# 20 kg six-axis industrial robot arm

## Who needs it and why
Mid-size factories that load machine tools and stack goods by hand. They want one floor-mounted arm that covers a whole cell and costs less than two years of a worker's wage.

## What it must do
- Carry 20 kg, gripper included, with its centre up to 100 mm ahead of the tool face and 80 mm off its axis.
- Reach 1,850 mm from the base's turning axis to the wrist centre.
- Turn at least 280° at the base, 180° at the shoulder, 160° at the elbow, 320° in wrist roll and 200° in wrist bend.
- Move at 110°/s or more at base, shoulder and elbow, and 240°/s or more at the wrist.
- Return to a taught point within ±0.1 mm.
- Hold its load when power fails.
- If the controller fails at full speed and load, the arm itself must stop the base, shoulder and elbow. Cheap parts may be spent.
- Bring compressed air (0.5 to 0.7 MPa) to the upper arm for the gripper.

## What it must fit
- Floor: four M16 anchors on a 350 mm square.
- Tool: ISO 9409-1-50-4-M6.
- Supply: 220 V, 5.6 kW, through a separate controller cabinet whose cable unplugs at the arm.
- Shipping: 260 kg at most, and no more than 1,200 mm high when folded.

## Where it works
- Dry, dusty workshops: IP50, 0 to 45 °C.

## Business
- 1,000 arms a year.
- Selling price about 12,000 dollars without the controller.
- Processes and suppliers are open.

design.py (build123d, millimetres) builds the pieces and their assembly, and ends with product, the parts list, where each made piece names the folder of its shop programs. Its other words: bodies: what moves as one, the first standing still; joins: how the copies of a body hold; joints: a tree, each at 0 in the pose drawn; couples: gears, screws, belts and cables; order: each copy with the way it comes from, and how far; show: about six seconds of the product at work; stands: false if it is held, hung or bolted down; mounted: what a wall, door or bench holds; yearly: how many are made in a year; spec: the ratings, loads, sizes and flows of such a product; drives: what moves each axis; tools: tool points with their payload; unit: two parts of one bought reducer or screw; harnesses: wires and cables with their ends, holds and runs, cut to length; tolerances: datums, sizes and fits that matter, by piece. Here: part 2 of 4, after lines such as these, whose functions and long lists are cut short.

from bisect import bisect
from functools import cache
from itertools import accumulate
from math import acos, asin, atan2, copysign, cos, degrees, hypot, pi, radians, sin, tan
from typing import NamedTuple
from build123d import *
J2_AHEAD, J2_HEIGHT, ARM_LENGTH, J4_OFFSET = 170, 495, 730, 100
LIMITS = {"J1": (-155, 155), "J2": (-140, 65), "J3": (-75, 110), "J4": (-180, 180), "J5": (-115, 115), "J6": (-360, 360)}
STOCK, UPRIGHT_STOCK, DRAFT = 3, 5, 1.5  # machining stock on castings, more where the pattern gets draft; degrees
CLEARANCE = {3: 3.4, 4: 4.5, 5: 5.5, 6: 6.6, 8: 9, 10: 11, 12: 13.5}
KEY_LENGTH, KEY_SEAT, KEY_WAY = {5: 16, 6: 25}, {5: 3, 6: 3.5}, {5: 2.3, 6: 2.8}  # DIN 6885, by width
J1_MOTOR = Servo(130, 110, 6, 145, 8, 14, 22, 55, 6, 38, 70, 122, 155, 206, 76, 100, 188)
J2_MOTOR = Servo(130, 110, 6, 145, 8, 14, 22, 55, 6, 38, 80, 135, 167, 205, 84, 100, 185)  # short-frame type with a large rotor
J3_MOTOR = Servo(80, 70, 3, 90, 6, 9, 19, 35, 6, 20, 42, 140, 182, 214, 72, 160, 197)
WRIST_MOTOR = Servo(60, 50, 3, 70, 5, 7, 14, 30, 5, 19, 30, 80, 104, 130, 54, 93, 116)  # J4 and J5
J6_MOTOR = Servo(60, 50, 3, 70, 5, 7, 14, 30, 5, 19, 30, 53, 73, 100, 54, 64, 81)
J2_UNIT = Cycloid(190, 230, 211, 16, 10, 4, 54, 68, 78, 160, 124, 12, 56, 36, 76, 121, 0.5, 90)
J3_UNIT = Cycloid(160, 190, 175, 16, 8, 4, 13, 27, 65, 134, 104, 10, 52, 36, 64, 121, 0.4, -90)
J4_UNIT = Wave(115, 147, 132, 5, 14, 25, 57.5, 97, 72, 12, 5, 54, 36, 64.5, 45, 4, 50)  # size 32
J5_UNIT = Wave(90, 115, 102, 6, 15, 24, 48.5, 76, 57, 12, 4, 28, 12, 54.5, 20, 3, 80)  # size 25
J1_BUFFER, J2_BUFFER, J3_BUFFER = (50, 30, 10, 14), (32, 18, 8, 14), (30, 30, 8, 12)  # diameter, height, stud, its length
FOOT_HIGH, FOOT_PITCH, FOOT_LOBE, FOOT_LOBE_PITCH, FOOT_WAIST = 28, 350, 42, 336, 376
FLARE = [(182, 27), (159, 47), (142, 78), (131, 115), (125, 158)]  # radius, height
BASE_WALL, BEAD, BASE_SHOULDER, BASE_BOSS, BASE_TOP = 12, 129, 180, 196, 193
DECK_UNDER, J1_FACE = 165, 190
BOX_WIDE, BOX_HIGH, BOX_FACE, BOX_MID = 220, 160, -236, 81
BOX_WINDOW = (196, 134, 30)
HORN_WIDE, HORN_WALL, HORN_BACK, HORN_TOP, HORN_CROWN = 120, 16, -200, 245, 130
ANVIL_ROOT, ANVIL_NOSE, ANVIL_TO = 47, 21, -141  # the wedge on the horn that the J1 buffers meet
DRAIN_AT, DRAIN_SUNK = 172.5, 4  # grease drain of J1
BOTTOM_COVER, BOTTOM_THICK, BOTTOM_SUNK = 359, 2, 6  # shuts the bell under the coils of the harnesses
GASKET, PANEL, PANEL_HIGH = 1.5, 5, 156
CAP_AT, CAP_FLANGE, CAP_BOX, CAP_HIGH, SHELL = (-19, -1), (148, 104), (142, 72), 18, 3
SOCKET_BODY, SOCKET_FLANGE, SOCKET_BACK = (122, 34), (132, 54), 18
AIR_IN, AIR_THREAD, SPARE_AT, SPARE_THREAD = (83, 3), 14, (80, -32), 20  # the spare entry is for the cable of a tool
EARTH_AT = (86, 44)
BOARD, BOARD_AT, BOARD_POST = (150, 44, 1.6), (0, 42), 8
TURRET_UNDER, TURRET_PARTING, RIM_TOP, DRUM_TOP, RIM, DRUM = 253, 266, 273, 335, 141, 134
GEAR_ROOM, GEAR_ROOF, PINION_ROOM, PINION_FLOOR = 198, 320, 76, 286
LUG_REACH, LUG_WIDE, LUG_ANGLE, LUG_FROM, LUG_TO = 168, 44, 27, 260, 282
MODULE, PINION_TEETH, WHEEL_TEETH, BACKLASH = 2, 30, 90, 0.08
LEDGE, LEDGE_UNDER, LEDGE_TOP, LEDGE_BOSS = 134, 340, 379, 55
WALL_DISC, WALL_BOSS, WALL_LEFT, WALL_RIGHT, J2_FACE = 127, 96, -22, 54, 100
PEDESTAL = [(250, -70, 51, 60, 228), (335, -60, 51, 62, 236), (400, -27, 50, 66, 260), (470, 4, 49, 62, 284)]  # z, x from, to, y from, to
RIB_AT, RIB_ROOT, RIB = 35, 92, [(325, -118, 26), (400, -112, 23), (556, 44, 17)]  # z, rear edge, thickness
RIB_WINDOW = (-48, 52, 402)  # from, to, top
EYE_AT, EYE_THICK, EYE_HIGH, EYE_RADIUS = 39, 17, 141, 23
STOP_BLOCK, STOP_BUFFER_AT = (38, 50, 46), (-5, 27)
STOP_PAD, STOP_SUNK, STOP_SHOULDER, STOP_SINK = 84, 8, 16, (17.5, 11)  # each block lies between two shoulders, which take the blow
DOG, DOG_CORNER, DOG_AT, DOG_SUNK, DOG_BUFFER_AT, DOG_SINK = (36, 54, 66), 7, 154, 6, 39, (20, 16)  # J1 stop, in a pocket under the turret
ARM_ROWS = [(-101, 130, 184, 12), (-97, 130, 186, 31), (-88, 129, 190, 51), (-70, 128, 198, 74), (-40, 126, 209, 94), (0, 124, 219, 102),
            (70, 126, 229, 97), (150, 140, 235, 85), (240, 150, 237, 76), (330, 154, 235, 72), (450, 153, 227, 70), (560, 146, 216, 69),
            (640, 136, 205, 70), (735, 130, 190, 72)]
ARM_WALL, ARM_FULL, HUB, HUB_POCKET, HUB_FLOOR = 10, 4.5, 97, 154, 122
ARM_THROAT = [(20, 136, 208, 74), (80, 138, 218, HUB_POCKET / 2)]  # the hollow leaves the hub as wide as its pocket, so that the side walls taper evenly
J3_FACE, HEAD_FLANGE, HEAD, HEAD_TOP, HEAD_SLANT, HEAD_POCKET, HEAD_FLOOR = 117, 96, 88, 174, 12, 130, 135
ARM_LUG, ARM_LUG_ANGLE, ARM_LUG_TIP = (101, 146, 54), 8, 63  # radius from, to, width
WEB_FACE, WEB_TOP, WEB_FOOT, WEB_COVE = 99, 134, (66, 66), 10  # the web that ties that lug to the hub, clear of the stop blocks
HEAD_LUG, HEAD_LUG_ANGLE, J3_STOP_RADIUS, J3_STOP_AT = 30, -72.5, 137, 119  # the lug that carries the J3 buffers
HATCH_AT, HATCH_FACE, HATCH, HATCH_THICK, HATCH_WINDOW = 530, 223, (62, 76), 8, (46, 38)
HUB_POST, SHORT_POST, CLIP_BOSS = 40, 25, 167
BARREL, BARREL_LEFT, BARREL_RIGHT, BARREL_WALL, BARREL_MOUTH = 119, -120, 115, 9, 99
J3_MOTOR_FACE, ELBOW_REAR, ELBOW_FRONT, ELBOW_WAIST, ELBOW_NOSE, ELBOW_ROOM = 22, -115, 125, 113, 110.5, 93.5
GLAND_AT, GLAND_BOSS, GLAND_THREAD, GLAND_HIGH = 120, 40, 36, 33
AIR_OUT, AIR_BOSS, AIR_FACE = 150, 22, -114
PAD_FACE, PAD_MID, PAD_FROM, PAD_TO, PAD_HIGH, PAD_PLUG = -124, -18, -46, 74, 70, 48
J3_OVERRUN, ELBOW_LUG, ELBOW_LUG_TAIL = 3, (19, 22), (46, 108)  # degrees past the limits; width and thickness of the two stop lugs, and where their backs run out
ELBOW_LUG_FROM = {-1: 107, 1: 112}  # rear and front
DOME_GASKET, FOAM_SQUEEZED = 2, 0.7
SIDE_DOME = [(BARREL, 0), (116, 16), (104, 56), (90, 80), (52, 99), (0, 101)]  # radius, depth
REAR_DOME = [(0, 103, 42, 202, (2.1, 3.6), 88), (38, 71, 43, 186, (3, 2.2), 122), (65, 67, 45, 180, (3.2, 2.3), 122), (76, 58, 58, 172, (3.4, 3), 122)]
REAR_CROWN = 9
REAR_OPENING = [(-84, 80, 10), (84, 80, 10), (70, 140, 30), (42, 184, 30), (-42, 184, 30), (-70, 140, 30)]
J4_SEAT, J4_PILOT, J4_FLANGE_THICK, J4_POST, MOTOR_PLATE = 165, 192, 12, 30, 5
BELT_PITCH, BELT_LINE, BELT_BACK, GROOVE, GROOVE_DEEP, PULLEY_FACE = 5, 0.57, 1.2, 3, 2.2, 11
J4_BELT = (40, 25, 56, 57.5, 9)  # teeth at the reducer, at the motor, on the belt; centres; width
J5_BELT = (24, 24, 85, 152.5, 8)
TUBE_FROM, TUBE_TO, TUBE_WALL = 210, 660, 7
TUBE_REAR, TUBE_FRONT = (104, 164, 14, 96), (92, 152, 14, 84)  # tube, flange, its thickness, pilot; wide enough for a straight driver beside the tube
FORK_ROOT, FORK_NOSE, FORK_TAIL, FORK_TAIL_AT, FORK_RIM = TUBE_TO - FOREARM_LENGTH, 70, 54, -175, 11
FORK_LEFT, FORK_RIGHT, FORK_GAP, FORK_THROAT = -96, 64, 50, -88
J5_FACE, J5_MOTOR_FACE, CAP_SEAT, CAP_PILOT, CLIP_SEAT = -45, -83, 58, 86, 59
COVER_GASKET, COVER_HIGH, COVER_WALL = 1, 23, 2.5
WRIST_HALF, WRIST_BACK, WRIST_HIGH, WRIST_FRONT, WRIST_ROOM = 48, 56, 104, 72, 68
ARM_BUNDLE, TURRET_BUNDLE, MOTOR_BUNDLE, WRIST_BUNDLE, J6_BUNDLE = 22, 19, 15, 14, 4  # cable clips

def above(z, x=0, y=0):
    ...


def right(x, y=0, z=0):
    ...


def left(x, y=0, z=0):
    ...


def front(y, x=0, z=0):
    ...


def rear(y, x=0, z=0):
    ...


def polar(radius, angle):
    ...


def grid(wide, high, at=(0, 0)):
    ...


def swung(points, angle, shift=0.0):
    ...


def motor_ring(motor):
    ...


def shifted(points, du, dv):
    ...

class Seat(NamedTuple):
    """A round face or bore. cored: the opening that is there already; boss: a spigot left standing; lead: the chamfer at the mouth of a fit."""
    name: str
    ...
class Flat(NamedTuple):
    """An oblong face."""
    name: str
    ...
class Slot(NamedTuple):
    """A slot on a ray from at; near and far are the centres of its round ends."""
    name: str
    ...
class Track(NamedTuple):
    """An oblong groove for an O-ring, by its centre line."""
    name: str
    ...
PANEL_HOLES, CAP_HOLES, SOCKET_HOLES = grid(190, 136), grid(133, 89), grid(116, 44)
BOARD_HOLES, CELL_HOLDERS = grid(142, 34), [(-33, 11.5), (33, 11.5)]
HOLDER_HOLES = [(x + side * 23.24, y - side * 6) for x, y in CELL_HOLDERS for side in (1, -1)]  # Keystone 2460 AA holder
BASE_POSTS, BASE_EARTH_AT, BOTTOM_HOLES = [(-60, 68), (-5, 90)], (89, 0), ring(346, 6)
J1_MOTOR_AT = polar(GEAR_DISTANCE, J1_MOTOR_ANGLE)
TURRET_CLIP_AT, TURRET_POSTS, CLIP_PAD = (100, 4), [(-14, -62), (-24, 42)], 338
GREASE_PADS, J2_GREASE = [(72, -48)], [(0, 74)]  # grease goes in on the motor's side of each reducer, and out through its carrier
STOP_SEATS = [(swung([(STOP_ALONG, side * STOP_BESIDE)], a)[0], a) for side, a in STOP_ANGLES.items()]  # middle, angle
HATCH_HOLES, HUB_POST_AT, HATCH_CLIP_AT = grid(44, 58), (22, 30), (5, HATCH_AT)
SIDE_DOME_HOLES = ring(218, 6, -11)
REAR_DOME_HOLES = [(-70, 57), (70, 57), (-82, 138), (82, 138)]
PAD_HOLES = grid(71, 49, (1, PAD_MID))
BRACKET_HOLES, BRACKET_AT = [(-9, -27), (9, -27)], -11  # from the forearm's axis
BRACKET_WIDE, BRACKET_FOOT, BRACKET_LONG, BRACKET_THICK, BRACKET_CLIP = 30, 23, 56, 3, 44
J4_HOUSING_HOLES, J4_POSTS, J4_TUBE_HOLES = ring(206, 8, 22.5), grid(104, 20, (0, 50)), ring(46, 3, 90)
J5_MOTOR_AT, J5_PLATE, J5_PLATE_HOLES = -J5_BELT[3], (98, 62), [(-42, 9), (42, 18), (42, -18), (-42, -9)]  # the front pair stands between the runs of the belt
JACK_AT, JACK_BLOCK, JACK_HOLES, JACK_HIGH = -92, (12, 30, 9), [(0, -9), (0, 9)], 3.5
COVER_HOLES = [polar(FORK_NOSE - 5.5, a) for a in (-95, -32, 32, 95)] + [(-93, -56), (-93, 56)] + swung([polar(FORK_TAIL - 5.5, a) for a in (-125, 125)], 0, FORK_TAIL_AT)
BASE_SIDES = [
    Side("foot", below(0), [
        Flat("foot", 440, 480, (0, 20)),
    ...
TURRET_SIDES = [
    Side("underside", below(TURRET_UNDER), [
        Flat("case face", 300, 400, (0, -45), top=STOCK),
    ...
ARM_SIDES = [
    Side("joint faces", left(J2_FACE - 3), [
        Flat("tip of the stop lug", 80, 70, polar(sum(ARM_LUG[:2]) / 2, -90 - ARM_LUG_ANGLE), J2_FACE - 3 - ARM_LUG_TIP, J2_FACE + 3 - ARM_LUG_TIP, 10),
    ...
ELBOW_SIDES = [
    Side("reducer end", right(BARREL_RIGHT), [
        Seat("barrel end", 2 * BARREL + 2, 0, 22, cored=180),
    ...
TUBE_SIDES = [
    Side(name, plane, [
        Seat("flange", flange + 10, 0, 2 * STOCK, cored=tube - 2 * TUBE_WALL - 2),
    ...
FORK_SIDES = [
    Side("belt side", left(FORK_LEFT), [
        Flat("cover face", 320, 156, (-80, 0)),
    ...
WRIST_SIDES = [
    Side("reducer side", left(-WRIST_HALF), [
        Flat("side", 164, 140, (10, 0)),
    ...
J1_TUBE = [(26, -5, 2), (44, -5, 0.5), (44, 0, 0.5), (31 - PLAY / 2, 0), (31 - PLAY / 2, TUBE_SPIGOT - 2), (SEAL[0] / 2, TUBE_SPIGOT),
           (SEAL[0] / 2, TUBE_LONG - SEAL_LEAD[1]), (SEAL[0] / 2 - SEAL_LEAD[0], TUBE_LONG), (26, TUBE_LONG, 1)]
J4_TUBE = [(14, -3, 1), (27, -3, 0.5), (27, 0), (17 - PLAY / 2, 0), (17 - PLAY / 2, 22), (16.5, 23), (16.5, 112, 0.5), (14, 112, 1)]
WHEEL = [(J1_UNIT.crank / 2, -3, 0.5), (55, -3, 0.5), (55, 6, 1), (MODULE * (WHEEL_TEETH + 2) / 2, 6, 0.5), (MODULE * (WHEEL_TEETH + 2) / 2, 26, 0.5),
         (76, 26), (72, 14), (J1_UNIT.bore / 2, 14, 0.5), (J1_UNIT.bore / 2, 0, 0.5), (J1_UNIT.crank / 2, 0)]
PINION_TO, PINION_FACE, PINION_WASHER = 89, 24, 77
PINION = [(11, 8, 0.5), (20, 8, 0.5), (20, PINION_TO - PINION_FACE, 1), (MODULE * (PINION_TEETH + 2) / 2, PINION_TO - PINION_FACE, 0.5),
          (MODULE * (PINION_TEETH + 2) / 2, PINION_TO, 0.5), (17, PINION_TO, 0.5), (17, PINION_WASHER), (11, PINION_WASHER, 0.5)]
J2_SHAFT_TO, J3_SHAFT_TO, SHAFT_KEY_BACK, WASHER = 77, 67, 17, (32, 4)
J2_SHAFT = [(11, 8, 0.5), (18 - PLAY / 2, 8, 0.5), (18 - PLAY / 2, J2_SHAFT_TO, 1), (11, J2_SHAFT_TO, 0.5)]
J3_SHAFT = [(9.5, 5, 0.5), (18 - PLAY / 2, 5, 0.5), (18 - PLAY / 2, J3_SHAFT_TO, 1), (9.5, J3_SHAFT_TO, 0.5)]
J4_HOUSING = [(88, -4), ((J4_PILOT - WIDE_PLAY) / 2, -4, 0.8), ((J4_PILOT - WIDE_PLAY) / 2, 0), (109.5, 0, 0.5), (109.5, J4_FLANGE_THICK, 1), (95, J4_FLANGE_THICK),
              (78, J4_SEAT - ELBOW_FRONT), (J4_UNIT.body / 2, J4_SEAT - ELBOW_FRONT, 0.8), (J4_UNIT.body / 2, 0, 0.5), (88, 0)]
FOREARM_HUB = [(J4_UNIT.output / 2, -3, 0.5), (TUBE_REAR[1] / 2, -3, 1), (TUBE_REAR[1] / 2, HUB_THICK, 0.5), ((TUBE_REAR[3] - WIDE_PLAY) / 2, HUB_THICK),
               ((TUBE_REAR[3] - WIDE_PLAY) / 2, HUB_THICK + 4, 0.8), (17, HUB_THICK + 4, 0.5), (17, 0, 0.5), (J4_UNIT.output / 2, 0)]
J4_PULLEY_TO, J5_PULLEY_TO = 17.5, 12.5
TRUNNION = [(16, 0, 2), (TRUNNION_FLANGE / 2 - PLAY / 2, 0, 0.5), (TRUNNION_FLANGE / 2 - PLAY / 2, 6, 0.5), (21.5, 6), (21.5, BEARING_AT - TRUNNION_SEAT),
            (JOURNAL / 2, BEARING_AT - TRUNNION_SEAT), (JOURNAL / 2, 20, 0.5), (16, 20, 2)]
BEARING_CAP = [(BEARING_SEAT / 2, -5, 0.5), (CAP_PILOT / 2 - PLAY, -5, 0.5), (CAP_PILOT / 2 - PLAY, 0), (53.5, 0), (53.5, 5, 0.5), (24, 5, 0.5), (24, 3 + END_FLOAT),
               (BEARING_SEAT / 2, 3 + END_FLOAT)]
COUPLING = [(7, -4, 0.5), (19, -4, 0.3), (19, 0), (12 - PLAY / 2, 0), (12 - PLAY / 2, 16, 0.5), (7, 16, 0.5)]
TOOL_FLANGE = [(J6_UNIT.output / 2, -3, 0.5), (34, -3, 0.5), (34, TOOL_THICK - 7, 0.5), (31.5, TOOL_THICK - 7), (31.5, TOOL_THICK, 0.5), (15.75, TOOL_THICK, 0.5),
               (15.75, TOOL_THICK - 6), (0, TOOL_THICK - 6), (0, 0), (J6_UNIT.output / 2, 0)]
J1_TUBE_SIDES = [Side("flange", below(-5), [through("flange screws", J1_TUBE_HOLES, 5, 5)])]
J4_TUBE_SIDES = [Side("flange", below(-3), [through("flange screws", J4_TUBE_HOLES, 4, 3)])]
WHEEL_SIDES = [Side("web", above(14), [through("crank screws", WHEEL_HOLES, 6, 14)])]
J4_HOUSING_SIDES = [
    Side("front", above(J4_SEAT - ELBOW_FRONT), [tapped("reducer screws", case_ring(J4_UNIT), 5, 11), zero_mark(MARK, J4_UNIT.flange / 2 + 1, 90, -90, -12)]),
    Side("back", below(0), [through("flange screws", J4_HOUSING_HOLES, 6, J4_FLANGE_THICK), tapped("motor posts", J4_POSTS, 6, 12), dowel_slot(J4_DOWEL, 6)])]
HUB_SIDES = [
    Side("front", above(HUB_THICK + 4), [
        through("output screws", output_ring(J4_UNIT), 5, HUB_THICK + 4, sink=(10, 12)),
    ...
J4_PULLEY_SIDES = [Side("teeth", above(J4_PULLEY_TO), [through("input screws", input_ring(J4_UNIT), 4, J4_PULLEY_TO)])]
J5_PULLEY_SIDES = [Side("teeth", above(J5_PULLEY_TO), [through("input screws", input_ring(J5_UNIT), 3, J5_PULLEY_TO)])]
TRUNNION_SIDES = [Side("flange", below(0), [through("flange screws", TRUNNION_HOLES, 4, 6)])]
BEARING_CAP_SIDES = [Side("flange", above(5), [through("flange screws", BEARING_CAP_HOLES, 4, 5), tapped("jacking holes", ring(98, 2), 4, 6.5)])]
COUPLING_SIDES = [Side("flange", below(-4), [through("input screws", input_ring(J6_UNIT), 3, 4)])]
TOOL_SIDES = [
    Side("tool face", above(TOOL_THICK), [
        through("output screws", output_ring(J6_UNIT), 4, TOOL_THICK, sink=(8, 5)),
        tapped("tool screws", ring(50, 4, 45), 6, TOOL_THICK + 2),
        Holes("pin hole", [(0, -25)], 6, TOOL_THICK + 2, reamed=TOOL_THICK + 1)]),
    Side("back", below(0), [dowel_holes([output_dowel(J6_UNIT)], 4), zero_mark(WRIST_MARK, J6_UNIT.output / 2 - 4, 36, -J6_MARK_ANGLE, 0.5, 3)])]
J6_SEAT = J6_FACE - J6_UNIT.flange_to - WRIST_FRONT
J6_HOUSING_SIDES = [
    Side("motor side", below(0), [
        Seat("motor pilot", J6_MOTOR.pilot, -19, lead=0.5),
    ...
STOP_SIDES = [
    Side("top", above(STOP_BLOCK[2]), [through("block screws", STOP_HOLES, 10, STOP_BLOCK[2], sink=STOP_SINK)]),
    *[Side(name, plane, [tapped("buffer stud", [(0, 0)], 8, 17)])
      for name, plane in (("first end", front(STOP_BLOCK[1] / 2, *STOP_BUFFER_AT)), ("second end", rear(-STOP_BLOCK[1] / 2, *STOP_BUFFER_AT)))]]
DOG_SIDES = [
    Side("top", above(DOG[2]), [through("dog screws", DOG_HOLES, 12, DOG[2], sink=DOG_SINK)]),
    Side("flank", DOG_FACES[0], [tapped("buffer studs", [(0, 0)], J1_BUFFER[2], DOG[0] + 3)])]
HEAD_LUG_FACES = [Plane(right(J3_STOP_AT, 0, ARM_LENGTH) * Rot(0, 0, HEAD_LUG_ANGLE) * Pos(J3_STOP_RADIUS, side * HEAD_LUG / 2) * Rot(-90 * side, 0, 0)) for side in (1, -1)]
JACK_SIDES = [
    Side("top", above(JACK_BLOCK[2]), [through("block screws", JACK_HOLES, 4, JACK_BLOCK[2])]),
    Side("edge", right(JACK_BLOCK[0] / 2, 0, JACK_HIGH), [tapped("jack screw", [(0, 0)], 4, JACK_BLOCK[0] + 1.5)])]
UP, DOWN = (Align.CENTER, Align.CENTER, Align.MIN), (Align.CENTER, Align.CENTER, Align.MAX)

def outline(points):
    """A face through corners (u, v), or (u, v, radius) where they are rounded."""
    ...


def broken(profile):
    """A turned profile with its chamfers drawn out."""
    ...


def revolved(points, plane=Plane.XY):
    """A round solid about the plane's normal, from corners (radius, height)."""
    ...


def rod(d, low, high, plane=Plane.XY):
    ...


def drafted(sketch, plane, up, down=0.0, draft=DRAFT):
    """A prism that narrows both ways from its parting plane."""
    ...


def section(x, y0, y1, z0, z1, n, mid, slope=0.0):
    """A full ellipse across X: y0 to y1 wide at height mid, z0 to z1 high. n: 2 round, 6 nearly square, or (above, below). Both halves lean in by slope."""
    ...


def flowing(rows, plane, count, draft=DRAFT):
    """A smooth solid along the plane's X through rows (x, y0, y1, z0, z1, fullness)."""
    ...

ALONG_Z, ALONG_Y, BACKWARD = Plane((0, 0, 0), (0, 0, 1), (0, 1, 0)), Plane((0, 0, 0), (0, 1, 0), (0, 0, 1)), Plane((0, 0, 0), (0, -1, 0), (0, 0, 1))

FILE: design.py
def cutter(feature):
    """The room that a machined feature clears, on its side's plane."""
    f = feature
    if isinstance(f, Flat):
        with BuildPart() as room:
            with BuildSketch(above(f.floor, *f.at)):
                RectangleRounded(f.wide, f.high, f.corner)
            extrude(amount=f.top - f.floor + 1)
        return [room.part]
    if isinstance(f, Slot):
        with BuildPart() as room:
            with BuildSketch(above(f.floor, *f.at)):
                with Locations(polar((f.near + f.far) / 2, f.angle)):
                    SlotCenterToCenter(f.far - f.near, f.wide, rotation=f.angle)
            extrude(amount=f.top - f.floor + 1)
        return [room.part]
    if isinstance(f, Track):
        with BuildPart() as room:
            with BuildSketch():
                RectangleRounded(f.wide + f.d, f.high + f.d, f.corner + f.d / 2)
                RectangleRounded(f.wide - f.d, f.high - f.d, f.corner - f.d / 2, mode=Mode.SUBTRACT)
            extrude(amount=f.floor)
        return [room.part]
    r = f.d / 2
    if isinstance(f, Seat):
        mouth = [(r, f.top - f.lead), (r + f.lead, f.top)] if f.lead else [(r, f.top)]
        return [revolved([(f.boss / 2, f.floor), (r, f.floor), *mouth, (f.boss / 2, f.top)], above(0, *f.at))]
    core, sized = f.drill / 2, f.thread or f.reamed
    points = [(0, -f.depth - core * tan(radians(20))), (core, -f.depth)]
    points += [(core, -sized), (r, -sized)] if sized else []
    points += [(r, -f.sink[1]), (f.sink[0] / 2, -f.sink[1]), (f.sink[0] / 2, 0)] if f.sink else [(r, 0)]
    hole = revolved([*points, (0, 0)])
    return [Pos(u, v, f.top) * hole for u, v in f.points]


def machine(sides):
    """Cuts the faces, seats and holes of each side from the part that is being built."""
    add([side.plane * room for side in sides for feature in side.features for room in cutter(feature)], mode=Mode.SUBTRACT)


def drill(points, d, low, high):
    add([rod(d, low, high, above(0, u, v)) for u, v in points], mode=Mode.SUBTRACT)


def keyway(bore, key, low, high):
    with Locations(((bore / 2 + KEY_WAY[key]) / 2, 0, low)):
        Box(bore / 2 + KEY_WAY[key], key, high - low, align=UP, mode=Mode.SUBTRACT)


def key_plane(shaft, key, at, side=1):
    """The floor of a key seat in a shaft along z."""
    return Plane((side * (shaft / 2 - KEY_SEAT[key]), 0, at), (0, 0, 1), (side, 0, 0))


def blend(part, radius):
    """Rounds the seam along which the last feature runs into the rest."""
    fillet(part.edges(Select.NEW), radius)


# ---- Castings: the outer form with its machining stock, the cored room, and the finished piece
def base_form():
    with BuildPart() as box:
        with BuildSketch(above(-STOCK, 0, BOX_FACE + 88)):
            Rectangle(BOX_WIDE + 6, 187)
        extrude(amount=BOX_HIGH + STOCK, taper=1.1)
        fillet(box.edges().filter_by(Axis.Y).group_by(Axis.Z)[-1], 10)
    with BuildPart() as horn:
        half = [(HORN_WIDE / 2, HORN_BACK, 9), (HORN_WIDE / 2, HORN_BACK + HORN_WALL, 6), (ANVIL_ROOT / 2, HORN_BACK + HORN_WALL, 1), (ANVIL_NOSE / 2, ANVIL_TO, 7)]
        with BuildSketch(above(BOX_HIGH - 5)):
            add(outline(half + [(-x, *rest) for x, *rest in half[::-1]]))
        extrude(amount=100, taper=DRAFT)
        add(rod(2 * HORN_CROWN, -80, 10, rear(HORN_BACK, 0, HORN_TOP - HORN_CROWN)), mode=Mode.INTERSECT)
        fillet(horn.faces().sort_by(Axis.Z)[-1].edges(), 2)
    with BuildPart() as base:
        with BuildSketch(Plane.YZ) as bell:
            with BuildLine():
                Spline(*FLARE)
                ThreePointArc(FLARE[-1], (BEAD, BASE_SHOULDER - 10), (BEAD - 7, BASE_SHOULDER))
                Polyline((BEAD - 7, BASE_SHOULDER), (BASE_BOSS / 2 + 2, BASE_SHOULDER), (BASE_BOSS / 2, BASE_TOP + STOCK), (0, BASE_TOP + STOCK), (0, FLARE[0][1]), FLARE[0])
            make_face()
            fillet(bell.vertices().sort_by_distance((BASE_BOSS / 2, BASE_SHOULDER, 0))[0], 3)
        revolve(axis=Axis.Z)
        with BuildSketch(above(-STOCK)) as foot:
            Rectangle(FOOT_WAIST, FOOT_PITCH)
            with Locations(grid(FOOT_LOBE_PITCH, FOOT_LOBE_PITCH)):
                Circle(FOOT_LOBE)
            fillet(foot.vertices().filter_by(lambda v: abs(abs(v.X) - FOOT_WAIST / 2) < 0.1), 120)
            fillet(foot.vertices().filter_by(lambda v: abs(abs(v.Y) - FOOT_PITCH / 2) < 0.1), 10)
            Circle(FLARE[0][0] + 3)
        extrude(amount=FOOT_HIGH + STOCK, taper=DRAFT)
        add(box.part)
        blend(base, 8)
        add(horn.part)
        blend(base, 4)
        add(revolved([(0, BASE_BOSS / 2 - 4), (10.5, BASE_BOSS / 2 - 4), (10.5, BEAD + 1, 2), (0, BEAD + 1)], front(0, 0, DRAIN_AT)))  # boss of the grease drain
    return base.part


@cache
def base_room():
    with BuildPart() as room:
        with BuildSketch(Plane.YZ):
            with BuildLine():
                inside = [(164, 20), *[(r - BASE_WALL, z - 5) for r, z in FLARE[1:]]]
                deck = DECK_UNDER - STOCK
                Spline(*inside)
                RadiusArc(inside[-1], (103, deck), -10)
                Polyline((103, deck), (27, deck), (27, BASE_TOP + 8), (0, BASE_TOP + 8), (0, -8), (inside[0][0] + 2, -8), inside[0])
            make_face()
        revolve(axis=Axis.Z)
        with BuildSketch(rear(-40, 0, BOX_MID)):
            RectangleRounded(*BOX_WINDOW)
        extrude(amount=-BOX_FACE - 28)
    return room.part


def make_base():
    with BuildPart() as base:
        add(base_form())
        add(base_room(), mode=Mode.SUBTRACT)
        machine(BASE_SIDES)
    return base.part


@cache
def turret_form():
    axis, under, face = right(0, J2_AHEAD, J2_HEIGHT), TURRET_UNDER - STOCK, WALL_RIGHT + STOCK
    with BuildPart() as rib:
        for z, back, thick in RIB:
            with BuildSketch(above(z, RIB_AT, (back + RIB_ROOT) / 2)):
                RectangleRounded(thick, RIB_ROOT - back, 8)
        loft(ruled=True)
        back, ahead, top = RIB_WINDOW
        extrude(right(0) * outline([(back, 300), (ahead, 300), (ahead, top, 30), (back, top, 30)]), face, mode=Mode.SUBTRACT)
    with BuildPart() as eye:
        with BuildSketch(axis.offset(EYE_AT)):
            with Locations((0, EYE_HIGH)):
                Circle(EYE_RADIUS)
            u, v = polar(EYE_RADIUS, 30)
            Polygon((-u - 23, EYE_HIGH + v - 40), (u + 23, EYE_HIGH + v - 40), (u, EYE_HIGH + v), (-u, EYE_HIGH + v), align=None)
        extrude(amount=EYE_THICK, both=True)
        with BuildSketch(above(J2_HEIGHT + 100, EYE_AT, J2_AHEAD)):
            Rectangle(EYE_THICK + 2, 120)
        extrude(amount=80, taper=DRAFT, mode=Mode.INTERSECT)
    with BuildSketch() as lug:
        SlotCenterToCenter(2 * LUG_REACH, LUG_WIDE)
    with BuildPart() as turret:
        add(revolved([(0, under), (RIM - 1, under), (RIM, TURRET_PARTING), (RIM - 0.5, RIM_TOP, 3), (DRUM, RIM_TOP + 1, 3), (DRUM - 1.5, DRUM_TOP, 12), (0, DRUM_TOP)]))
        for angle in (LUG_ANGLE, -LUG_ANGLE):
            add(drafted(lug.sketch, above(TURRET_PARTING).rotated((0, 0, angle)), LUG_TO - TURRET_PARTING, TURRET_PARTING - LUG_FROM))
        add(revolved([(0, TURRET_PARTING + 2), (LEDGE_BOSS, TURRET_PARTING + 2, 26), (LEDGE_BOSS, LEDGE_UNDER + 5), (0, LEDGE_UNDER + 5)], above(0, *J1_MOTOR_AT)))
        with BuildSketch(above(LEDGE_UNDER - 8, *J1_MOTOR_AT)):  # let down into the drum, as a slit of sand would not stand
            RectangleRounded(LEDGE + 2, LEDGE + 2, 8)
        extrude(amount=LEDGE_TOP + STOCK - LEDGE_UNDER + 8, taper=DRAFT)
        blend(turret, 3)
        add(flowing([(*row, 5) for row in PEDESTAL], ALONG_Z, 9, 0))
        add(revolved([(0, WALL_LEFT - STOCK), (WALL_BOSS - 2, WALL_LEFT - STOCK), (WALL_BOSS, -2, 6), (WALL_DISC, 2, 12), (WALL_DISC, face), (0, face)], axis))
        add(rib.part)
        fillet(turret.edges(Select.NEW).filter_by_position(Axis.Y, -DRUM, RIB_WINDOW[0] + 1), 6)
        add(eye.part)
        blend(turret, 6)
        with BuildSketch(above(RIB[-1][0] - 18, RIB_AT + 1, RIB[-1][1] + 8)):  # head of the rib
            RectangleRounded(22, 36, 3)
        extrude(amount=20, taper=DRAFT)
        with BuildSketch(axis.offset(face)):  # pads of the stop blocks; both shoulders run into the wall's rim
            with Locations([Pos(*at) * Rot(0, 0, a) * Pos(STOP_BLOCK[0] / 2 + 2, 0) for at, a in STOP_SEATS]):
                RectangleRounded(STOP_PAD, STOP_BLOCK[1] + 2 * STOP_SHOULDER, 6, align=(Align.MAX, Align.CENTER))
        extrude(amount=-37)
        with Locations([(x, y, DRUM_TOP - 2) for x, y in (TURRET_CLIP_AT, *TURRET_POSTS, *GREASE_PADS)]):
            Cone(11, 9, CLIP_PAD + 4 - DRUM_TOP, align=UP)
    return turret.part


@cache
def turret_rooms():
    """The gear chamber, the bore of the wall and the pocket in the pedestal."""
    flange, floor = J2_FACE - J2_UNIT.flange_to + STOCK, J2_FACE - J2_UNIT.length + 1
    with BuildPart() as chamber:
        add(revolved([(0, TURRET_UNDER - 8), (GEAR_ROOM / 2, TURRET_UNDER - 8), (GEAR_ROOM / 2 - 1, GEAR_ROOF, 6), (31, GEAR_ROOF), (31, DRUM_TOP + 1), (0, DRUM_TOP + 1)]))
        add(revolved([(0, PINION_FLOOR), (PINION_ROOM / 2, PINION_FLOOR, 4), (PINION_ROOM / 2, LEDGE_TOP + 8), (0, LEDGE_TOP + 8)], above(0, *J1_MOTOR_AT)))
    bore = revolved([(0, WALL_LEFT - 8), (52, WALL_LEFT - 8), (52, 10, 4), (80, 10, 6), (84, floor), (92, floor), (92, flange), (113, flange), (113, WALL_RIGHT + 8), (0, WALL_RIGHT + 8)],
                    right(0, J2_AHEAD, J2_HEIGHT))
    with BuildPart() as pocket:
        extrude(rear(300) * outline([(-48, 292, 10), (26, 292, 10), (26, 424, 6), (6, 424, 6), (-38, 340, 20)]), 216)
        add([rod(2 * WALL_DISC - 8, -60, 60, right(0, J2_AHEAD, J2_HEIGHT)), rod(GEAR_ROOM + 32, TURRET_UNDER, DRUM_TOP)], mode=Mode.SUBTRACT)
    return chamber.part, bore, pocket.part


def make_turret():
    with BuildPart() as turret:
        add(turret_form())
        add(turret_rooms(), mode=Mode.SUBTRACT)
        machine(TURRET_SIDES)
    return turret.part


@cache
def arm_form():
    head, inner = right(0, 0, ARM_LENGTH), J3_FACE - 3 - STOCK
    (near, far, wide), ray = ARM_LUG, Plane(right(0) * Rot(0, 0, 90 + ARM_LUG_ANGLE))
    half = [WEB_FOOT, (WEB_TOP, wide / 2, 12), (far, wide / 2, 6)]
    web = outline([(u, -v, *rest) for u, v, *rest in half] + half[::-1])
    with BuildPart() as lug:  # lug of the J2 stops, coved into its web
        half = [(ARM_LUG_TIP - STOCK, wide / 2, 5.5), (WEB_FACE, wide / 2, WEB_COVE), (WEB_FACE, wide), (WEB_FACE + WEB_COVE, wide)]
        with BuildSketch(Plane(Rot(ARM_LUG_ANGLE, 0, 0)).offset(near)):
            add(outline([(u, -v, *rest) for u, v, *rest in half] + half[::-1]))
        extrude(amount=far)
        extrude(ray * web, 2 * WEB_FACE, mode=Mode.INTERSECT)
    with BuildPart() as arm:
        add(flowing([(s, x0, x1, -w, w, ARM_FULL) for s, x0, x1, w in ARM_ROWS], ALONG_Z, 40))
        add(revolved([(0, inner), (HEAD_FLANGE, inner), (HEAD_FLANGE, J3_FACE + 9, 3), (HEAD, J3_FACE + 10, 3), (HEAD - 12, HEAD_TOP + 26), (0, HEAD_TOP + 26)], head))
        blend(arm, 6)
        for angle in (-25, 20, 65, 110, 155, 200):  # gussets round the head
            spoke = Plane(head * Rot(0, 0, angle) * Rot(90, 0, 0))
            extrude(spoke * outline([(HEAD - 10, J3_FACE + 5), (HEAD_FLANGE - 1, J3_FACE + 5), (HEAD_FLANGE - 1, J3_FACE + 12), (HEAD - 6, J3_FACE + 40), (HEAD - 10, J3_FACE + 40)]), 4, both=True)
        with Locations(Pos(HEAD_TOP, 0, ARM_LENGTH) * Rot(0, -HEAD_SLANT, 0)):
            Box(60, 220, 440, align=(Align.MIN, Align.CENTER, Align.CENTER), mode=Mode.SUBTRACT)
        with BuildSketch(ray.offset(WEB_FACE)) as hub:
            Circle(HUB)
            add(web)
            fillet(hub.vertices().filter_by(lambda v: abs(hypot(v.X, v.Y) - HUB) < 0.1), 20)
        extrude(amount=46)
        blend(arm, 4)
        add([rod(2 * HUB, J2_FACE - 3 - STOCK, WEB_FACE, ray), lug.part])
        near, far, tip = J3_STOP_RADIUS - HEAD_LUG / 2, J3_STOP_RADIUS + HEAD_LUG / 2, J3_STOP_AT - HEAD_LUG / 2
        with BuildSketch(Plane(head * Rot(0, 0, HEAD_LUG_ANGLE) * Rot(90, 0, 0))):  # lug of the J3 buffers, with a rib to the head
            add(outline([(HEAD - 10, J3_FACE + 3), (near, J3_FACE + 3, 3), (near, tip, 4), (far, tip, 4), (far, tip + HEAD_LUG), (far + 20, tip + 52), (HEAD - 10, tip + 52)]))
        extrude(amount=HEAD_LUG / 2, both=True)
        with BuildSketch(right(HATCH_FACE + STOCK, 0, HATCH_AT)):
            RectangleRounded(*HATCH, 12)
        extrude(amount=-26)
    return arm.part


@cache
def arm_room():
    with BuildPart() as room:
        rows = [(s, x0 + ARM_WALL, min(x1, HEAD_TOP + (ARM_LENGTH - s) * tan(radians(HEAD_SLANT))) - ARM_WALL, w - ARM_WALL) for s, x0, x1, w in ARM_ROWS[7:-1]]
        rows = [*ARM_THROAT, *rows[:-1], (*rows[-1][:3], 52), (700, 141, 172, 40)]
        add(flowing([(s, x0, x1, -w, w, 3.5) for s, x0, x1, w in rows], ALONG_Z, 24))
        for d, floor, s in ((HUB_POCKET, HUB_FLOOR, 0), (HEAD_POCKET, HEAD_FLOOR, ARM_LENGTH)):
            add(revolved([(0, floor + STOCK), (d / 2, floor + STOCK, 3), (d / 2 + 2, 250), (0, 250)], right(0, 0, s)))
        with BuildSketch(right(HATCH_FACE - 36, 0, HATCH_AT)):
            RectangleRounded(*HATCH_WINDOW, 10)
        extrude(amount=50)
        add(revolved([(0, CLIP_BOSS - 16), (15, CLIP_BOSS - 16), (11, CLIP_BOSS + 2), (0, CLIP_BOSS + 2)], right(0, *HATCH_CLIP_AT)), mode=Mode.SUBTRACT)  # boss of the clip
    return room.part


def make_lower_arm():
    with BuildPart() as arm:
        add(arm_form())
        add(arm_room(), mode=Mode.SUBTRACT)
        machine(ARM_SIDES)
        add(rod(J3_BUFFER[2], -HEAD_LUG, 0, HEAD_LUG_FACES[0]), mode=Mode.SUBTRACT)
    return arm.part


def dome_section(row, inset=0.0, depth=None):
    deep, half, low, high, full, mid = row
    return BACKWARD * section(deep if depth is None else depth, inset - half, half - inset, low + inset, high - inset, full, mid)


def round_row(y, radius):
    return -y, radius, J4_OFFSET - radius, J4_OFFSET + radius, 2, J4_OFFSET

@cache
def elbow_form():
    with BuildSketch() as pad:
        low, high, prong = PAD_MID - PAD_HIGH / 2, PAD_MID + PAD_HIGH / 2, 22
        add(outline([(PAD_FROM, low, 10), (PAD_TO, low, 34), (PAD_TO, high, 34), (PAD_FROM, high, 10),
                     (PAD_FROM, high - prong, 10), (-3, high - prong, 8), (-3, low + prong, 8), (PAD_FROM, low + prong, 10)]))
    with BuildPart() as elbow:
        add(rod(2 * BARREL, BARREL_LEFT - UPRIGHT_STOCK, BARREL_RIGHT + UPRIGHT_STOCK, right(0).rotated((-90, 0, 0))))
        add(Solid.make_loft([dome_section(round_row(ELBOW_FRONT + STOCK, ELBOW_NOSE)), dome_section(round_row(0, ELBOW_WAIST)),
                             dome_section(REAR_DOME[0], -2, STOCK - ELBOW_REAR)], ruled=True))
        blend(elbow, 5)
        add(revolved([(0, 70), (GLAND_BOSS + 2, 70), (GLAND_BOSS, BARREL_RIGHT + 2, 4), (0, BARREL_RIGHT + 2)], right(0, 0, GLAND_AT)))
        add(revolved([(0, 70), (AIR_BOSS + 2, 70), (AIR_BOSS, 2 - AIR_FACE, 4), (0, 2 - AIR_FACE)], left(0, 0, AIR_OUT)))
        add(drafted(pad.sketch, rear(-102), STOCK - PAD_FACE - 102))
        blend(elbow, 3)
        (wide, thick), ray, face, far = ELBOW_LUG, HEAD_LUG_ANGLE - LIMITS["J3"][0] + J3_OVERRUN, HEAD_LUG / 2 + J3_BUFFER[1], J3_STOP_RADIUS + J3_BUFFER[0] / 2
        root, toe, heel = swung([(BARREL - 22, face), (far, face), (far, face + thick)], ray)
        for side, start in ELBOW_LUG_FROM.items():  # stop lugs, each with a web to the housing
            lug = [root, (*toe, 3), (*heel, 8), ELBOW_LUG_TAIL]
            web = [root, (-ELBOW_REAR - 3, root[1] + 3), (-ELBOW_REAR - 3, heel[1] + 6, 3), (ELBOW_LUG_TAIL[0], ELBOW_LUG_TAIL[1] - 2)]
            for corners, x, long in ((lug, start, wide), (web, BARREL_MOUTH - 3, start - BARREL_MOUTH + 4)):
                extrude(right(x) * outline([(side * u, *rest) for u, *rest in corners]), long, (1, 0, 0))
    return elbow.part


@cache
def elbow_room():
    flange, wall, inside = J3_FACE - J3_UNIT.flange_to + STOCK, J3_MOTOR_FACE - STOCK, BARREL - BARREL_WALL
    with BuildPart() as room:
        add(Solid.make_loft([dome_section(round_row(ELBOW_FRONT - 24, ELBOW_NOSE - 8)), dome_section(round_row(0, ELBOW_WAIST - 9)),
                             dome_section(REAR_DOME[0], 7, -ELBOW_REAR - 18)], ruled=True))
        add(rod(2 * ELBOW_ROOM, 0, ELBOW_FRONT + 8, front(0, 0, J4_OFFSET)))
        with BuildSketch(rear(ELBOW_REAR + 30)):  # opening under the rear dome
            add(outline(REAR_OPENING))
        extrude(amount=38)
        add(revolved([(0, BARREL_LEFT - 8), (BARREL_MOUTH, BARREL_LEFT - 8), (BARREL_MOUTH, BARREL_LEFT + 18, 4), (inside, BARREL_LEFT + 26, 6), (inside, 78, 6), (0, 78)], right(0)))
        add(revolved([(0, wall), (90, wall, 14), (90, 52, 5), (97, 60, 5), (97, 80, 2), (103, 86, 3), (103, 130), (0, 130)], right(0)), mode=Mode.SUBTRACT)  # cup of the J3 reducer
        add(rod(2 * GLAND_BOSS - 16, 94, 130, right(0, 0, GLAND_AT)), mode=Mode.SUBTRACT)
        add(rod(26, 60, -AIR_FACE - 12, left(0, 0, AIR_OUT)))
        add(rod(24, 70, 130, rear(0, PAD_PLUG, PAD_MID)), mode=Mode.SUBTRACT)  # boss of the grease way
        add([rod(16, 101, 130, rear(0, u, v)) for u, v in PAD_HOLES[:2]], mode=Mode.SUBTRACT)
        add(revolved([(0, 0), (32, 0), (32, J3_MOTOR_FACE + 21), (68, J3_MOTOR_FACE + 21, 3), (68, 54), (77, 54), (77, flange), (93, flange), (93, BARREL_RIGHT + 8), (0, BARREL_RIGHT + 8)], right(0)))
    return room.part


def make_elbow_housing():
    with BuildPart() as elbow:
        add(elbow_form())
        add(elbow_room(), mode=Mode.SUBTRACT)
        machine(ELBOW_SIDES)
    return elbow.part


@cache
def tube_form():
    (d0, f0, t0, _), (d1, f1, t1, _) = TUBE_REAR, TUBE_FRONT
    start, a, b, end = TUBE_FROM - UPRIGHT_STOCK, TUBE_FROM + t0 + 2, TUBE_TO - t1 - 2, TUBE_TO + UPRIGHT_STOCK
    return revolved([(0, start), (f0 / 2, start), (f0 / 2, a), (d0 / 2, a + 2, 4), (d1 / 2, b - 2, 4), (f1 / 2, b), (f1 / 2, end), (0, end)], front(0))


@cache
def tube_room():
    return revolved([(0, TUBE_FROM - 8), (TUBE_REAR[0] / 2 - TUBE_WALL, TUBE_FROM - 8), (TUBE_FRONT[0] / 2 - TUBE_WALL, TUBE_TO + 8), (0, TUBE_TO + 8)], front(0))


def make_forearm_tube():
    with BuildPart() as tube:
        add(tube_form())
        add(tube_room(), mode=Mode.SUBTRACT)
        machine(TUBE_SIDES)
    return tube.part


def fork_outline(inset=0.0):
    """The fork seen along J5: two arcs and their tangents."""
    nose, tail = FORK_NOSE - inset, FORK_TAIL - inset
    angle = 90 + degrees(asin((tail - nose) / FORK_TAIL_AT))
    (a, b), (c, d) = polar(nose, angle), polar(tail, angle)
    with BuildSketch() as sketch:
        with BuildLine():
            ThreePointArc((a, -b), (nose, 0), (a, b))
            Line((a, b), (FORK_TAIL_AT + c, d))
            ThreePointArc((FORK_TAIL_AT + c, d), (FORK_TAIL_AT - tail, 0), (FORK_TAIL_AT + c, -d))
            Line((FORK_TAIL_AT + c, -d), (a, -b))
        make_face()
    return sketch.sketch


def fork_neck(wall):
    rows = [(FORK_ROOT + 12, -47, 47, 47, 2), (FORK_ROOT + 34, -54, 48, 47, 2.2), (FORK_TAIL_AT - 42, -80, 55, 49, 3.4), (FORK_TAIL_AT + 8, -90, 59, 51, 4)]
    return flowing([(y, wall - x1, -x0 - wall, wall - z, z - wall, n) for y, x0, x1, z, n in rows], ALONG_Y, 10)


@cache
def fork_form():
    with BuildSketch() as gap:
        with Locations((0, FORK_THROAT + 100)):
            RectangleRounded(2 * FORK_GAP, 200, 6)
    with BuildPart() as fork:
        extrude(right(FORK_LEFT - UPRIGHT_STOCK) * fork_outline(), FORK_RIGHT - FORK_LEFT + 2 * UPRIGHT_STOCK)
        add(drafted(gap.sketch, Plane.XY, 80, 80, -1.1), mode=Mode.SUBTRACT)
        add(fork_neck(0))
        blend(fork, 6)
        add(revolved([(0, FORK_ROOT - 4 - UPRIGHT_STOCK), (TUBE_FRONT[1] / 2, FORK_ROOT - 4 - UPRIGHT_STOCK), (TUBE_FRONT[1] / 2, FORK_ROOT + 15, 2), (0, FORK_ROOT + 24)], front(0)))
    return fork.part


@cache
def fork_room():
    ledge = J5_MOTOR_FACE - STOCK
    with BuildPart() as room:
        with BuildSketch(right(J5_MOTOR_FACE + 14)):  # motor bay
            add(fork_outline(FORK_RIM))
            with Locations((FORK_THROAT - 20, 0)):
                Rectangle(300, 200, align=(Align.MIN, Align.CENTER), mode=Mode.SUBTRACT)
        extrude(amount=FORK_RIGHT - J5_MOTOR_FACE - 14)
        with BuildSketch(right(ledge)):  # reducer bay
            add(fork_outline(FORK_RIM))
            with Locations((FORK_THROAT + 8, 0)):
                Rectangle(300, 200, align=(Align.MAX, Align.CENTER), mode=Mode.SUBTRACT)
            with Locations((J5_MOTOR_AT - 1, 0)):
                RectangleRounded(70, 65, 6)
        extrude(amount=J5_FACE - J5_UNIT.flange_from - STOCK - ledge)
        extrude(right(ledge) * fork_outline(FORK_RIM), FORK_LEFT - 8 - ledge)
        extrude(right(CAP_SEAT + STOCK) * fork_outline(FORK_RIM), 12)
        add(rod(80, ledge, FORK_RIGHT, right(0)))
        add(fork_neck(7))
        add(rod(40, FORK_ROOT - 12, FORK_ROOT + 20, front(0, 0, 2)))
    return room.part


def make_fork():
    with BuildPart() as fork:
        add(fork_form())
        add(fork_room(), mode=Mode.SUBTRACT)
        machine(FORK_SIDES)
    return fork.part


@cache
def wrist_form():
    with BuildPart() as wrist:
        with BuildSketch(right(0)):
            with BuildLine():
                ThreePointArc((0, WRIST_BACK), (-WRIST_BACK, 0), (0, -WRIST_BACK))
                for side in (1, -1):
                    TangentArc((0, side * WRIST_BACK), (WRIST_FRONT + STOCK, side * WRIST_HIGH / 2), tangent=(1, 0))
                Line((WRIST_FRONT + STOCK, WRIST_HIGH / 2), (WRIST_FRONT + STOCK, -WRIST_HIGH / 2))
            make_face()
        extrude(amount=WRIST_HALF + STOCK, both=True)
        fillet([e for f in wrist.faces().filter_by(Axis.X) for e in f.edges().filter_by(GeomType.CIRCLE)], 9)
    return wrist.part


@cache
def wrist_room():
    with BuildPart() as room:
        with Locations((0, 23, 0)):
            Box(WRIST_ROOM, 118, WRIST_ROOM + 2)
        fillet(room.edges(), 4)
        add(rod(60, 0, WRIST_HALF + 8, right(0)))
    return room.part


def make_wrist_housing():
    with BuildPart() as wrist:
        add(wrist_form())
        add(wrist_room(), mode=Mode.SUBTRACT)
        machine(WRIST_SIDES)
    return wrist.part


# ---- Moulded covers. Each body is the outside with wall 0, and the room inside with the wall's thickness.
def side_dome_body(wall):
    (r0, _), (r1, z1), (r2, z2), (r3, z3), (r4, z4), (_, z5) = SIDE_DOME
    with BuildPart() as dome:
        add(revolved([(0, 0), (r0 - wall, 0), (r0 - wall, 2), (r1 - wall, z1, 60), (r2 - wall, z2 - wall / 3, 60), (r3 - wall * 0.7, z3 - wall * 0.8, 8 - wall), (r4 - wall / 4, z4 - wall, 30), (0, z5 - wall)]))
        flute = outline([(-7 - wall, -7 - wall, 6.5 + wall), (30, -7 - wall), (30, 7 + wall), (-7 - wall, 7 + wall, 6.5 + wall)])
        for u, v in SIDE_DOME_HOLES:
            extrude(Plane((u, v, SHELL - 2 * wall), (u, v, 0), (0, 0, 1)) * flute, 90, taper=-1.5, mode=Mode.SUBTRACT)
    return dome.part


def make_side_dome():
    with BuildPart() as dome:
        add(side_dome_body(0))
        add(side_dome_body(SHELL), mode=Mode.SUBTRACT)
        drill(SIDE_DOME_HOLES, CLEARANCE[5] + 0.5, 0, SHELL)
    return dome.part


def rear_dome_body(wall):
    *skirt, shoulder, brow = REAR_DOME
    upright = Rot(-90, 0, 0)
    crown = (brow[1] ** 2 + REAR_CROWN ** 2) / (2 * REAR_CROWN)
    past = [b + (b - a) * 1.1 for a, b in zip(shoulder[:4], brow[:4])]
    with BuildPart() as dome:
        add(Solid.make_loft([upright * dome_section(row, 1.2 * wall) for row in (*skirt, shoulder, (*past, *brow[4:]))], ruled=True))
        with Locations(Pos(0, (brow[2] + brow[3]) / 2, brow[0] + REAR_CROWN - crown) * Rot(0, 90, 0)):
            Sphere(crown - wall, mode=Mode.INTERSECT)
        pocket = outline([(-9 - wall, -10 - wall, 5 + wall), (40, -10 - wall), (40, 10 + wall), (-9 - wall, 10 + wall, 5 + wall)])
        for u, v in REAR_DOME_HOLES:
            extrude(Plane((u, v, SHELL - 2 * wall), (u, 2 * (v - 115), 0), (0, 0, 1)) * pocket, 80, taper=-1.5, mode=Mode.SUBTRACT)
    return dome.part


def make_rear_dome():
    with BuildPart() as dome:
        add(rear_dome_body(0))
        add(rear_dome_body(SHELL), mode=Mode.SUBTRACT)
        drill(REAR_DOME_HOLES, CLEARANCE[5] + 0.5, 0, SHELL)
    return dome.part


def socket_cap_body(wall):
    with BuildPart() as cap:
        with BuildSketch():
            RectangleRounded(CAP_BOX[0] - 2 * wall, CAP_BOX[1] - 2 * wall, 7 - wall)
        extrude(amount=CAP_HIGH - wall, taper=2)
        fillet(cap.edges().group_by(Axis.Z)[-1], 4 - wall)
        if not wall:
            with BuildSketch():
                RectangleRounded(*CAP_FLANGE, 6)
            extrude(amount=SHELL, taper=2)
    return cap.part


def make_socket_cap():
    with BuildPart() as cap:
        add(socket_cap_body(0))
        add(socket_cap_body(SHELL), mode=Mode.SUBTRACT)
        drill(CAP_HOLES, CLEARANCE[5] + 0.5, 0, SHELL)
    return cap.part


def fork_cover_body(wall):
    with BuildPart() as cover:
        extrude(fork_outline(FORK_RIM + wall), COVER_HIGH - wall, taper=6)
        fillet(cover.edges().group_by(Axis.Z)[-1], 9 - wall)
        if not wall:
            extrude(fork_outline(), COVER_WALL, taper=3)
            fillet(cover.faces().filter_by(Axis.Z).sort_by(Axis.Z)[1].inner_wires()[0].edges(), 1)
    return cover.part


def make_fork_cover():
    with BuildPart() as cover:
        add(fork_cover_body(0))
        add(fork_cover_body(COVER_WALL), mode=Mode.SUBTRACT)
        drill(COVER_HOLES, CLEARANCE[4] + 0.3, 0, COVER_WALL)
    return cover.part


# ---- Plates
STANDOFFS, FINE_PITCH = shifted(BOARD_HOLES, *BOARD_AT), {AIR_THREAD: 1, SPARE_THREAD: 1.5}
PANEL_TAPS = [([(CAP_AT[0] + u, CAP_AT[1] + v) for u, v in CAP_HOLES] + [EARTH_AT], 5), ([(CAP_AT[0] + u, CAP_AT[1] + v) for u, v in SOCKET_HOLES], 4),
              ([AIR_IN], AIR_THREAD), ([SPARE_AT], SPARE_THREAD), (STANDOFFS, 3)]
J4_PLATE_TAPS = [(u, v + J4_BELT[3]) for u, v in motor_ring(WRIST_MOTOR)]


def clip_reach(bundle):
    return bundle / 2 + 9


def make_connector_plate():
    with BuildPart() as plate:
        with BuildSketch():
            RectangleRounded(BOX_WIDE, PANEL_HIGH, 12)
            with Locations(CAP_AT):
                RectangleRounded(SOCKET_BODY[0] + 1, SOCKET_BODY[1] + 1, 2, mode=Mode.SUBTRACT)
        extrude(amount=PANEL)
        for points, d in (*PANEL_TAPS, (PANEL_HOLES, CLEARANCE[6])):
            drill(points, d, 0, PANEL)
    return plate.part


def make_bottom_cover():
    with BuildPart() as cover:
        Cylinder(BOTTOM_COVER / 2, BOTTOM_THICK, align=UP)
        drill(BOTTOM_HOLES, CLEARANCE[5], 0, BOTTOM_THICK)
    return cover.part


def make_plate_gasket():
    with BuildPart() as gasket:
        with BuildSketch():
            RectangleRounded(BOX_WIDE - 1, PANEL_HIGH - 1, 12)
            RectangleRounded(*BOX_WINDOW, mode=Mode.SUBTRACT)
        extrude(amount=GASKET)
        drill(PANEL_HOLES, 7, 0, GASKET)
    return gasket.part


def make_cover_gasket():
    with BuildPart() as gasket:
        with BuildSketch():
            add(fork_outline())
            add(fork_outline(FORK_RIM + 1), mode=Mode.SUBTRACT)
        extrude(amount=COVER_GASKET)
        drill(COVER_HOLES, CLEARANCE[4], 0, COVER_GASKET)
    return gasket.part


def make_side_dome_gasket():
    with BuildPart() as gasket:
        with BuildSketch():
            Circle(BARREL)
            Circle(BARREL_MOUTH + 1, mode=Mode.SUBTRACT)
        extrude(amount=DOME_GASKET)
        drill(SIDE_DOME_HOLES, CLEARANCE[5], 0, DOME_GASKET)
    return gasket.part


def make_rear_dome_gasket():
    outside, inside = (Face(Rot(-90, 0, 0) * dome_section(REAR_DOME[0], inset)) for inset in (0, 9))
    with BuildPart() as gasket:
        with BuildSketch():
            add(outside)
            add(inside, mode=Mode.SUBTRACT)
            with Locations(REAR_DOME_HOLES):
                Circle(8)
            add(outside, mode=Mode.INTERSECT)
        extrude(amount=DOME_GASKET)
        drill(REAR_DOME_HOLES, CLEARANCE[5], 0, DOME_GASKET)
    return gasket.part


def make_arm_hatch():
    with BuildPart() as plate:
        with BuildSketch():
            RectangleRounded(*HATCH, 12)
        extrude(amount=HATCH_THICK)
        drill(HATCH_HOLES, CLEARANCE[5], 0, HATCH_THICK)
    return plate.part


def make_j4_motor_plate():
    with BuildPart() as plate:
        with BuildSketch():
            add(outline([(-61, 25, 4), (61, 25, 4), (61, 66, 4), (29, 87.5, 3), (-29, 87.5, 3), (-61, 66, 4)]))
            with Locations(J4_POSTS):  # slots to tension the belt
                SlotCenterToCenter(3, CLEARANCE[6], rotation=90, mode=Mode.SUBTRACT)
        extrude(amount=MOTOR_PLATE)
        drill([(0, J4_BELT[3])], WRIST_MOTOR.pilot + 0.4, 0, MOTOR_PLATE)
        drill(J4_PLATE_TAPS, 5, 0, MOTOR_PLATE)
    return plate.part


def make_j5_motor_plate():
    with BuildPart() as plate:
        with BuildSketch():
            RectangleRounded(*J5_PLATE, 10)
            with Locations(J5_PLATE_HOLES):  # slots to tension the belt
                SlotCenterToCenter(3, CLEARANCE[4], mode=Mode.SUBTRACT)
        extrude(amount=MOTOR_PLATE)
        drill([(0, 0)], WRIST_MOTOR.pilot + 0.4, 0, MOTOR_PLATE)
        drill(motor_ring(WRIST_MOTOR), 5, 0, MOTOR_PLATE)
    return plate.part


def make_end_washer():
    with BuildPart() as washer:
        Cylinder(WASHER[0] / 2, WASHER[1], align=UP)
        Hole(CLEARANCE[6] / 2)
    return washer.part


def make_cable_bracket():
    t, half, ear = BRACKET_THICK, BRACKET_WIDE / 2, clip_reach(WRIST_BUNDLE)
    with BuildPart() as bracket:
        with BuildSketch(right(-half)):
            add(outline([(BRACKET_AT - BRACKET_FOOT, 0), (BRACKET_AT, 0, 2 * t), (BRACKET_AT, BRACKET_LONG), (BRACKET_AT - t, BRACKET_LONG), (BRACKET_AT - t, t, t), (BRACKET_AT - BRACKET_FOOT, t)]))
        extrude(amount=BRACKET_WIDE)
        with BuildSketch(rear(BRACKET_AT)):
            add(outline([(0, 2 * BRACKET_CLIP - BRACKET_LONG), (ear + 9, 2 * BRACKET_CLIP - BRACKET_LONG, 4), (ear + 9, BRACKET_LONG, 4), (0, BRACKET_LONG)]))
        extrude(amount=t)
        add(rod(CLEARANCE[6], 0, t, rear(BRACKET_AT, ear, BRACKET_CLIP)), mode=Mode.SUBTRACT)
        drill(BRACKET_HOLES, CLEARANCE[5], 0, t)
    return bracket.part


def make_encoder_board():
    with BuildPart() as board:
        with BuildSketch():
            Rectangle(*BOARD[:2])
        extrude(amount=BOARD[2])
        drill(BOARD_HOLES, 3.2, 0, BOARD[2])
        drill(HOLDER_HOLES, 2.64, 0, BOARD[2])
    return board.part


# ---- Turned and milled pieces
def turned(profile, sides=()):
    with BuildPart() as piece:
        with BuildSketch(Plane.XZ):
            Polygon(*broken(profile), align=None)
        revolve(axis=Axis.Z)
        if sides:
            machine(sides)
    return piece.part


def gear_outline(teeth):
    """Involute teeth of 20 degrees, the first one on +x; their tips stand a little past the blank."""
    pitch = MODULE * teeth / 2
    base, root, tip = pitch * cos(radians(20)), pitch - 1.25 * MODULE, pitch + 1.1 * MODULE

    def half(r):
        a = acos(min(base / r, 1))
        return degrees((pi * MODULE / 2 - BACKLASH) / (2 * pitch) + tan(radians(20)) - radians(20) - tan(a) + a)

    start = max(base, root + 0.3 * MODULE)
    radii, foot, edges = (start, (start + tip) / 2, tip), half(start) + degrees(0.22 * MODULE / root), []
    for k in range(teeth):
        a = 360 * k / teeth
        up, down = ([polar(r, a + side * half(r)) for r in radii] for side in (-1, 1))
        corners = [down[0], polar(root, a + foot), polar(root, a + 360 / teeth - foot)]
        edges += [Edge.make_line(polar(root, a - foot), up[0]), Edge.make_three_point_arc(*up), Edge.make_line(up[2], down[2]), Edge.make_three_point_arc(*down[::-1]),
                  Edge.make_line(*corners[:2]), Edge.make_line(*corners[1:])]
    return Face(Wire(edges))


def make_centre_gear():
    with BuildPart() as gear:
        add(turned(WHEEL, WHEEL_SIDES))
        extrude(gear_outline(WHEEL_TEETH), 40, both=True, mode=Mode.INTERSECT)
    return gear.part


def make_j1_pinion():
    with BuildPart() as gear:
        add(turned(PINION))
        extrude(gear_outline(PINION_TEETH), PINION_TO + 1, mode=Mode.INTERSECT)
        keyway(J1_MOTOR.shaft, J1_MOTOR.key, 0, PINION_TO)
    return gear.part


def input_shaft(profile, motor, length):
    with BuildPart() as shaft:
        add(turned(profile))
        keyway(motor.shaft, motor.key, 0, length)
        with BuildSketch(key_plane(J2_UNIT.bore, motor.key, length - SHAFT_KEY_BACK, -1)):
            SlotOverall(KEY_LENGTH[motor.key], motor.key)
        extrude(amount=motor.key, mode=Mode.SUBTRACT)
    return shaft.part


def make_j2_input_shaft():
    return input_shaft(J2_SHAFT, J2_MOTOR, J2_SHAFT_TO)


def make_j3_input_shaft():
    return input_shaft(J3_SHAFT, J3_MOTOR, J3_SHAFT_TO)


def make_j1_cable_tube():
    return turned(J1_TUBE, J1_TUBE_SIDES)


def make_j4_cable_tube():
    return turned(J4_TUBE, J4_TUBE_SIDES)


def make_j4_housing():
    return turned(J4_HOUSING, J4_HOUSING_SIDES)


def make_forearm_hub():
    return turned(FOREARM_HUB, HUB_SIDES)


def make_trunnion():
    return turned(TRUNNION, TRUNNION_SIDES)


def make_bearing_cap():
    return turned(BEARING_CAP, BEARING_CAP_SIDES)


def make_tool_flange():  # ISO 9409-1-50-4-M6
    return turned(TOOL_FLANGE, TOOL_SIDES)


def make_j6_coupling():
    with BuildPart() as hub:
        add(turned(COUPLING, COUPLING_SIDES))
        keyway(J6_MOTOR.shaft, J6_MOTOR.key, -5, 20)
    return hub.part


def pitch_radius(teeth):
    return teeth * BELT_PITCH / (2 * pi)


def grooves(teeth, low):
    """The belt's grooves round a pulley, the first one on +x."""
    with BuildPart() as cuts:
        with BuildSketch(above(low)):
            with PolarLocations(pitch_radius(teeth) - BELT_LINE - GROOVE_DEEP + 2.5, teeth):
                SlotOverall(5, GROOVE)
        extrude(amount=PULLEY_FACE)
    return cuts.part


def pulley_blank(unit, teeth, high):
    tip = round(pitch_radius(teeth) - BELT_LINE, 2)
    return [(unit.shaft / 2, -3, 0.4), (tip + 2, -3, 0.4), (tip + 2, high - PULLEY_FACE), (tip, high - PULLEY_FACE), (tip, high), (unit.bore / 2, high, 0.4), (unit.bore / 2, 0), (unit.shaft / 2, 0)]


def make_j4_pulley():
    with BuildPart() as pulley:
        add(turned(pulley_blank(J4_UNIT, J4_BELT[0], J4_PULLEY_TO), J4_PULLEY_SIDES))
        add(grooves(J4_BELT[0], J4_PULLEY_TO - PULLEY_FACE), mode=Mode.SUBTRACT)
    return pulley.part


def make_j5_pulley():
    with BuildPart() as pulley:
        add(turned(pulley_blank(J5_UNIT, J5_BELT[0], J5_PULLEY_TO), J5_PULLEY_SIDES))
        add(grooves(J5_BELT[0], J5_PULLEY_TO - PULLEY_FACE), mode=Mode.SUBTRACT)
    return pulley.part


def make_j6_housing():
    with BuildPart() as housing:
        with BuildSketch():
            RectangleRounded(2 * WRIST_HALF, WRIST_HIGH, 8)
        extrude(amount=J6_SEAT)
        machine(J6_HOUSING_SIDES)
    return housing.part

def make_stop_block():
    with BuildPart() as block:
        with BuildSketch():
            RectangleRounded(*STOP_BLOCK[:2], 2)
        extrude(amount=STOP_BLOCK[2])
        machine(STOP_SIDES)
    return block.part


def make_stop_dog():
    with BuildPart() as dog:
        with BuildSketch():
            RectangleRounded(*DOG[:2], DOG_CORNER)
        extrude(amount=DOG[2])
        machine(DOG_SIDES)
    return dog.part


def make_jack_block():
    with BuildPart() as block:
        with BuildSketch():
            RectangleRounded(*JACK_BLOCK[:2], 2)
        extrude(amount=JACK_BLOCK[2])
        machine(JACK_SIDES)
    return block.part


# ---- Servo motors: the flange's face lies on z = 0, the shaft points up, the sockets look along +x
def socket_face(motor, signal):
    """How far from the axis the face of a motor's socket lies."""
    if motor.frame > 100:
        return motor.cap / 2 + 6 if signal else motor.frame / 2 - 3
    return motor.frame / 2 + 2
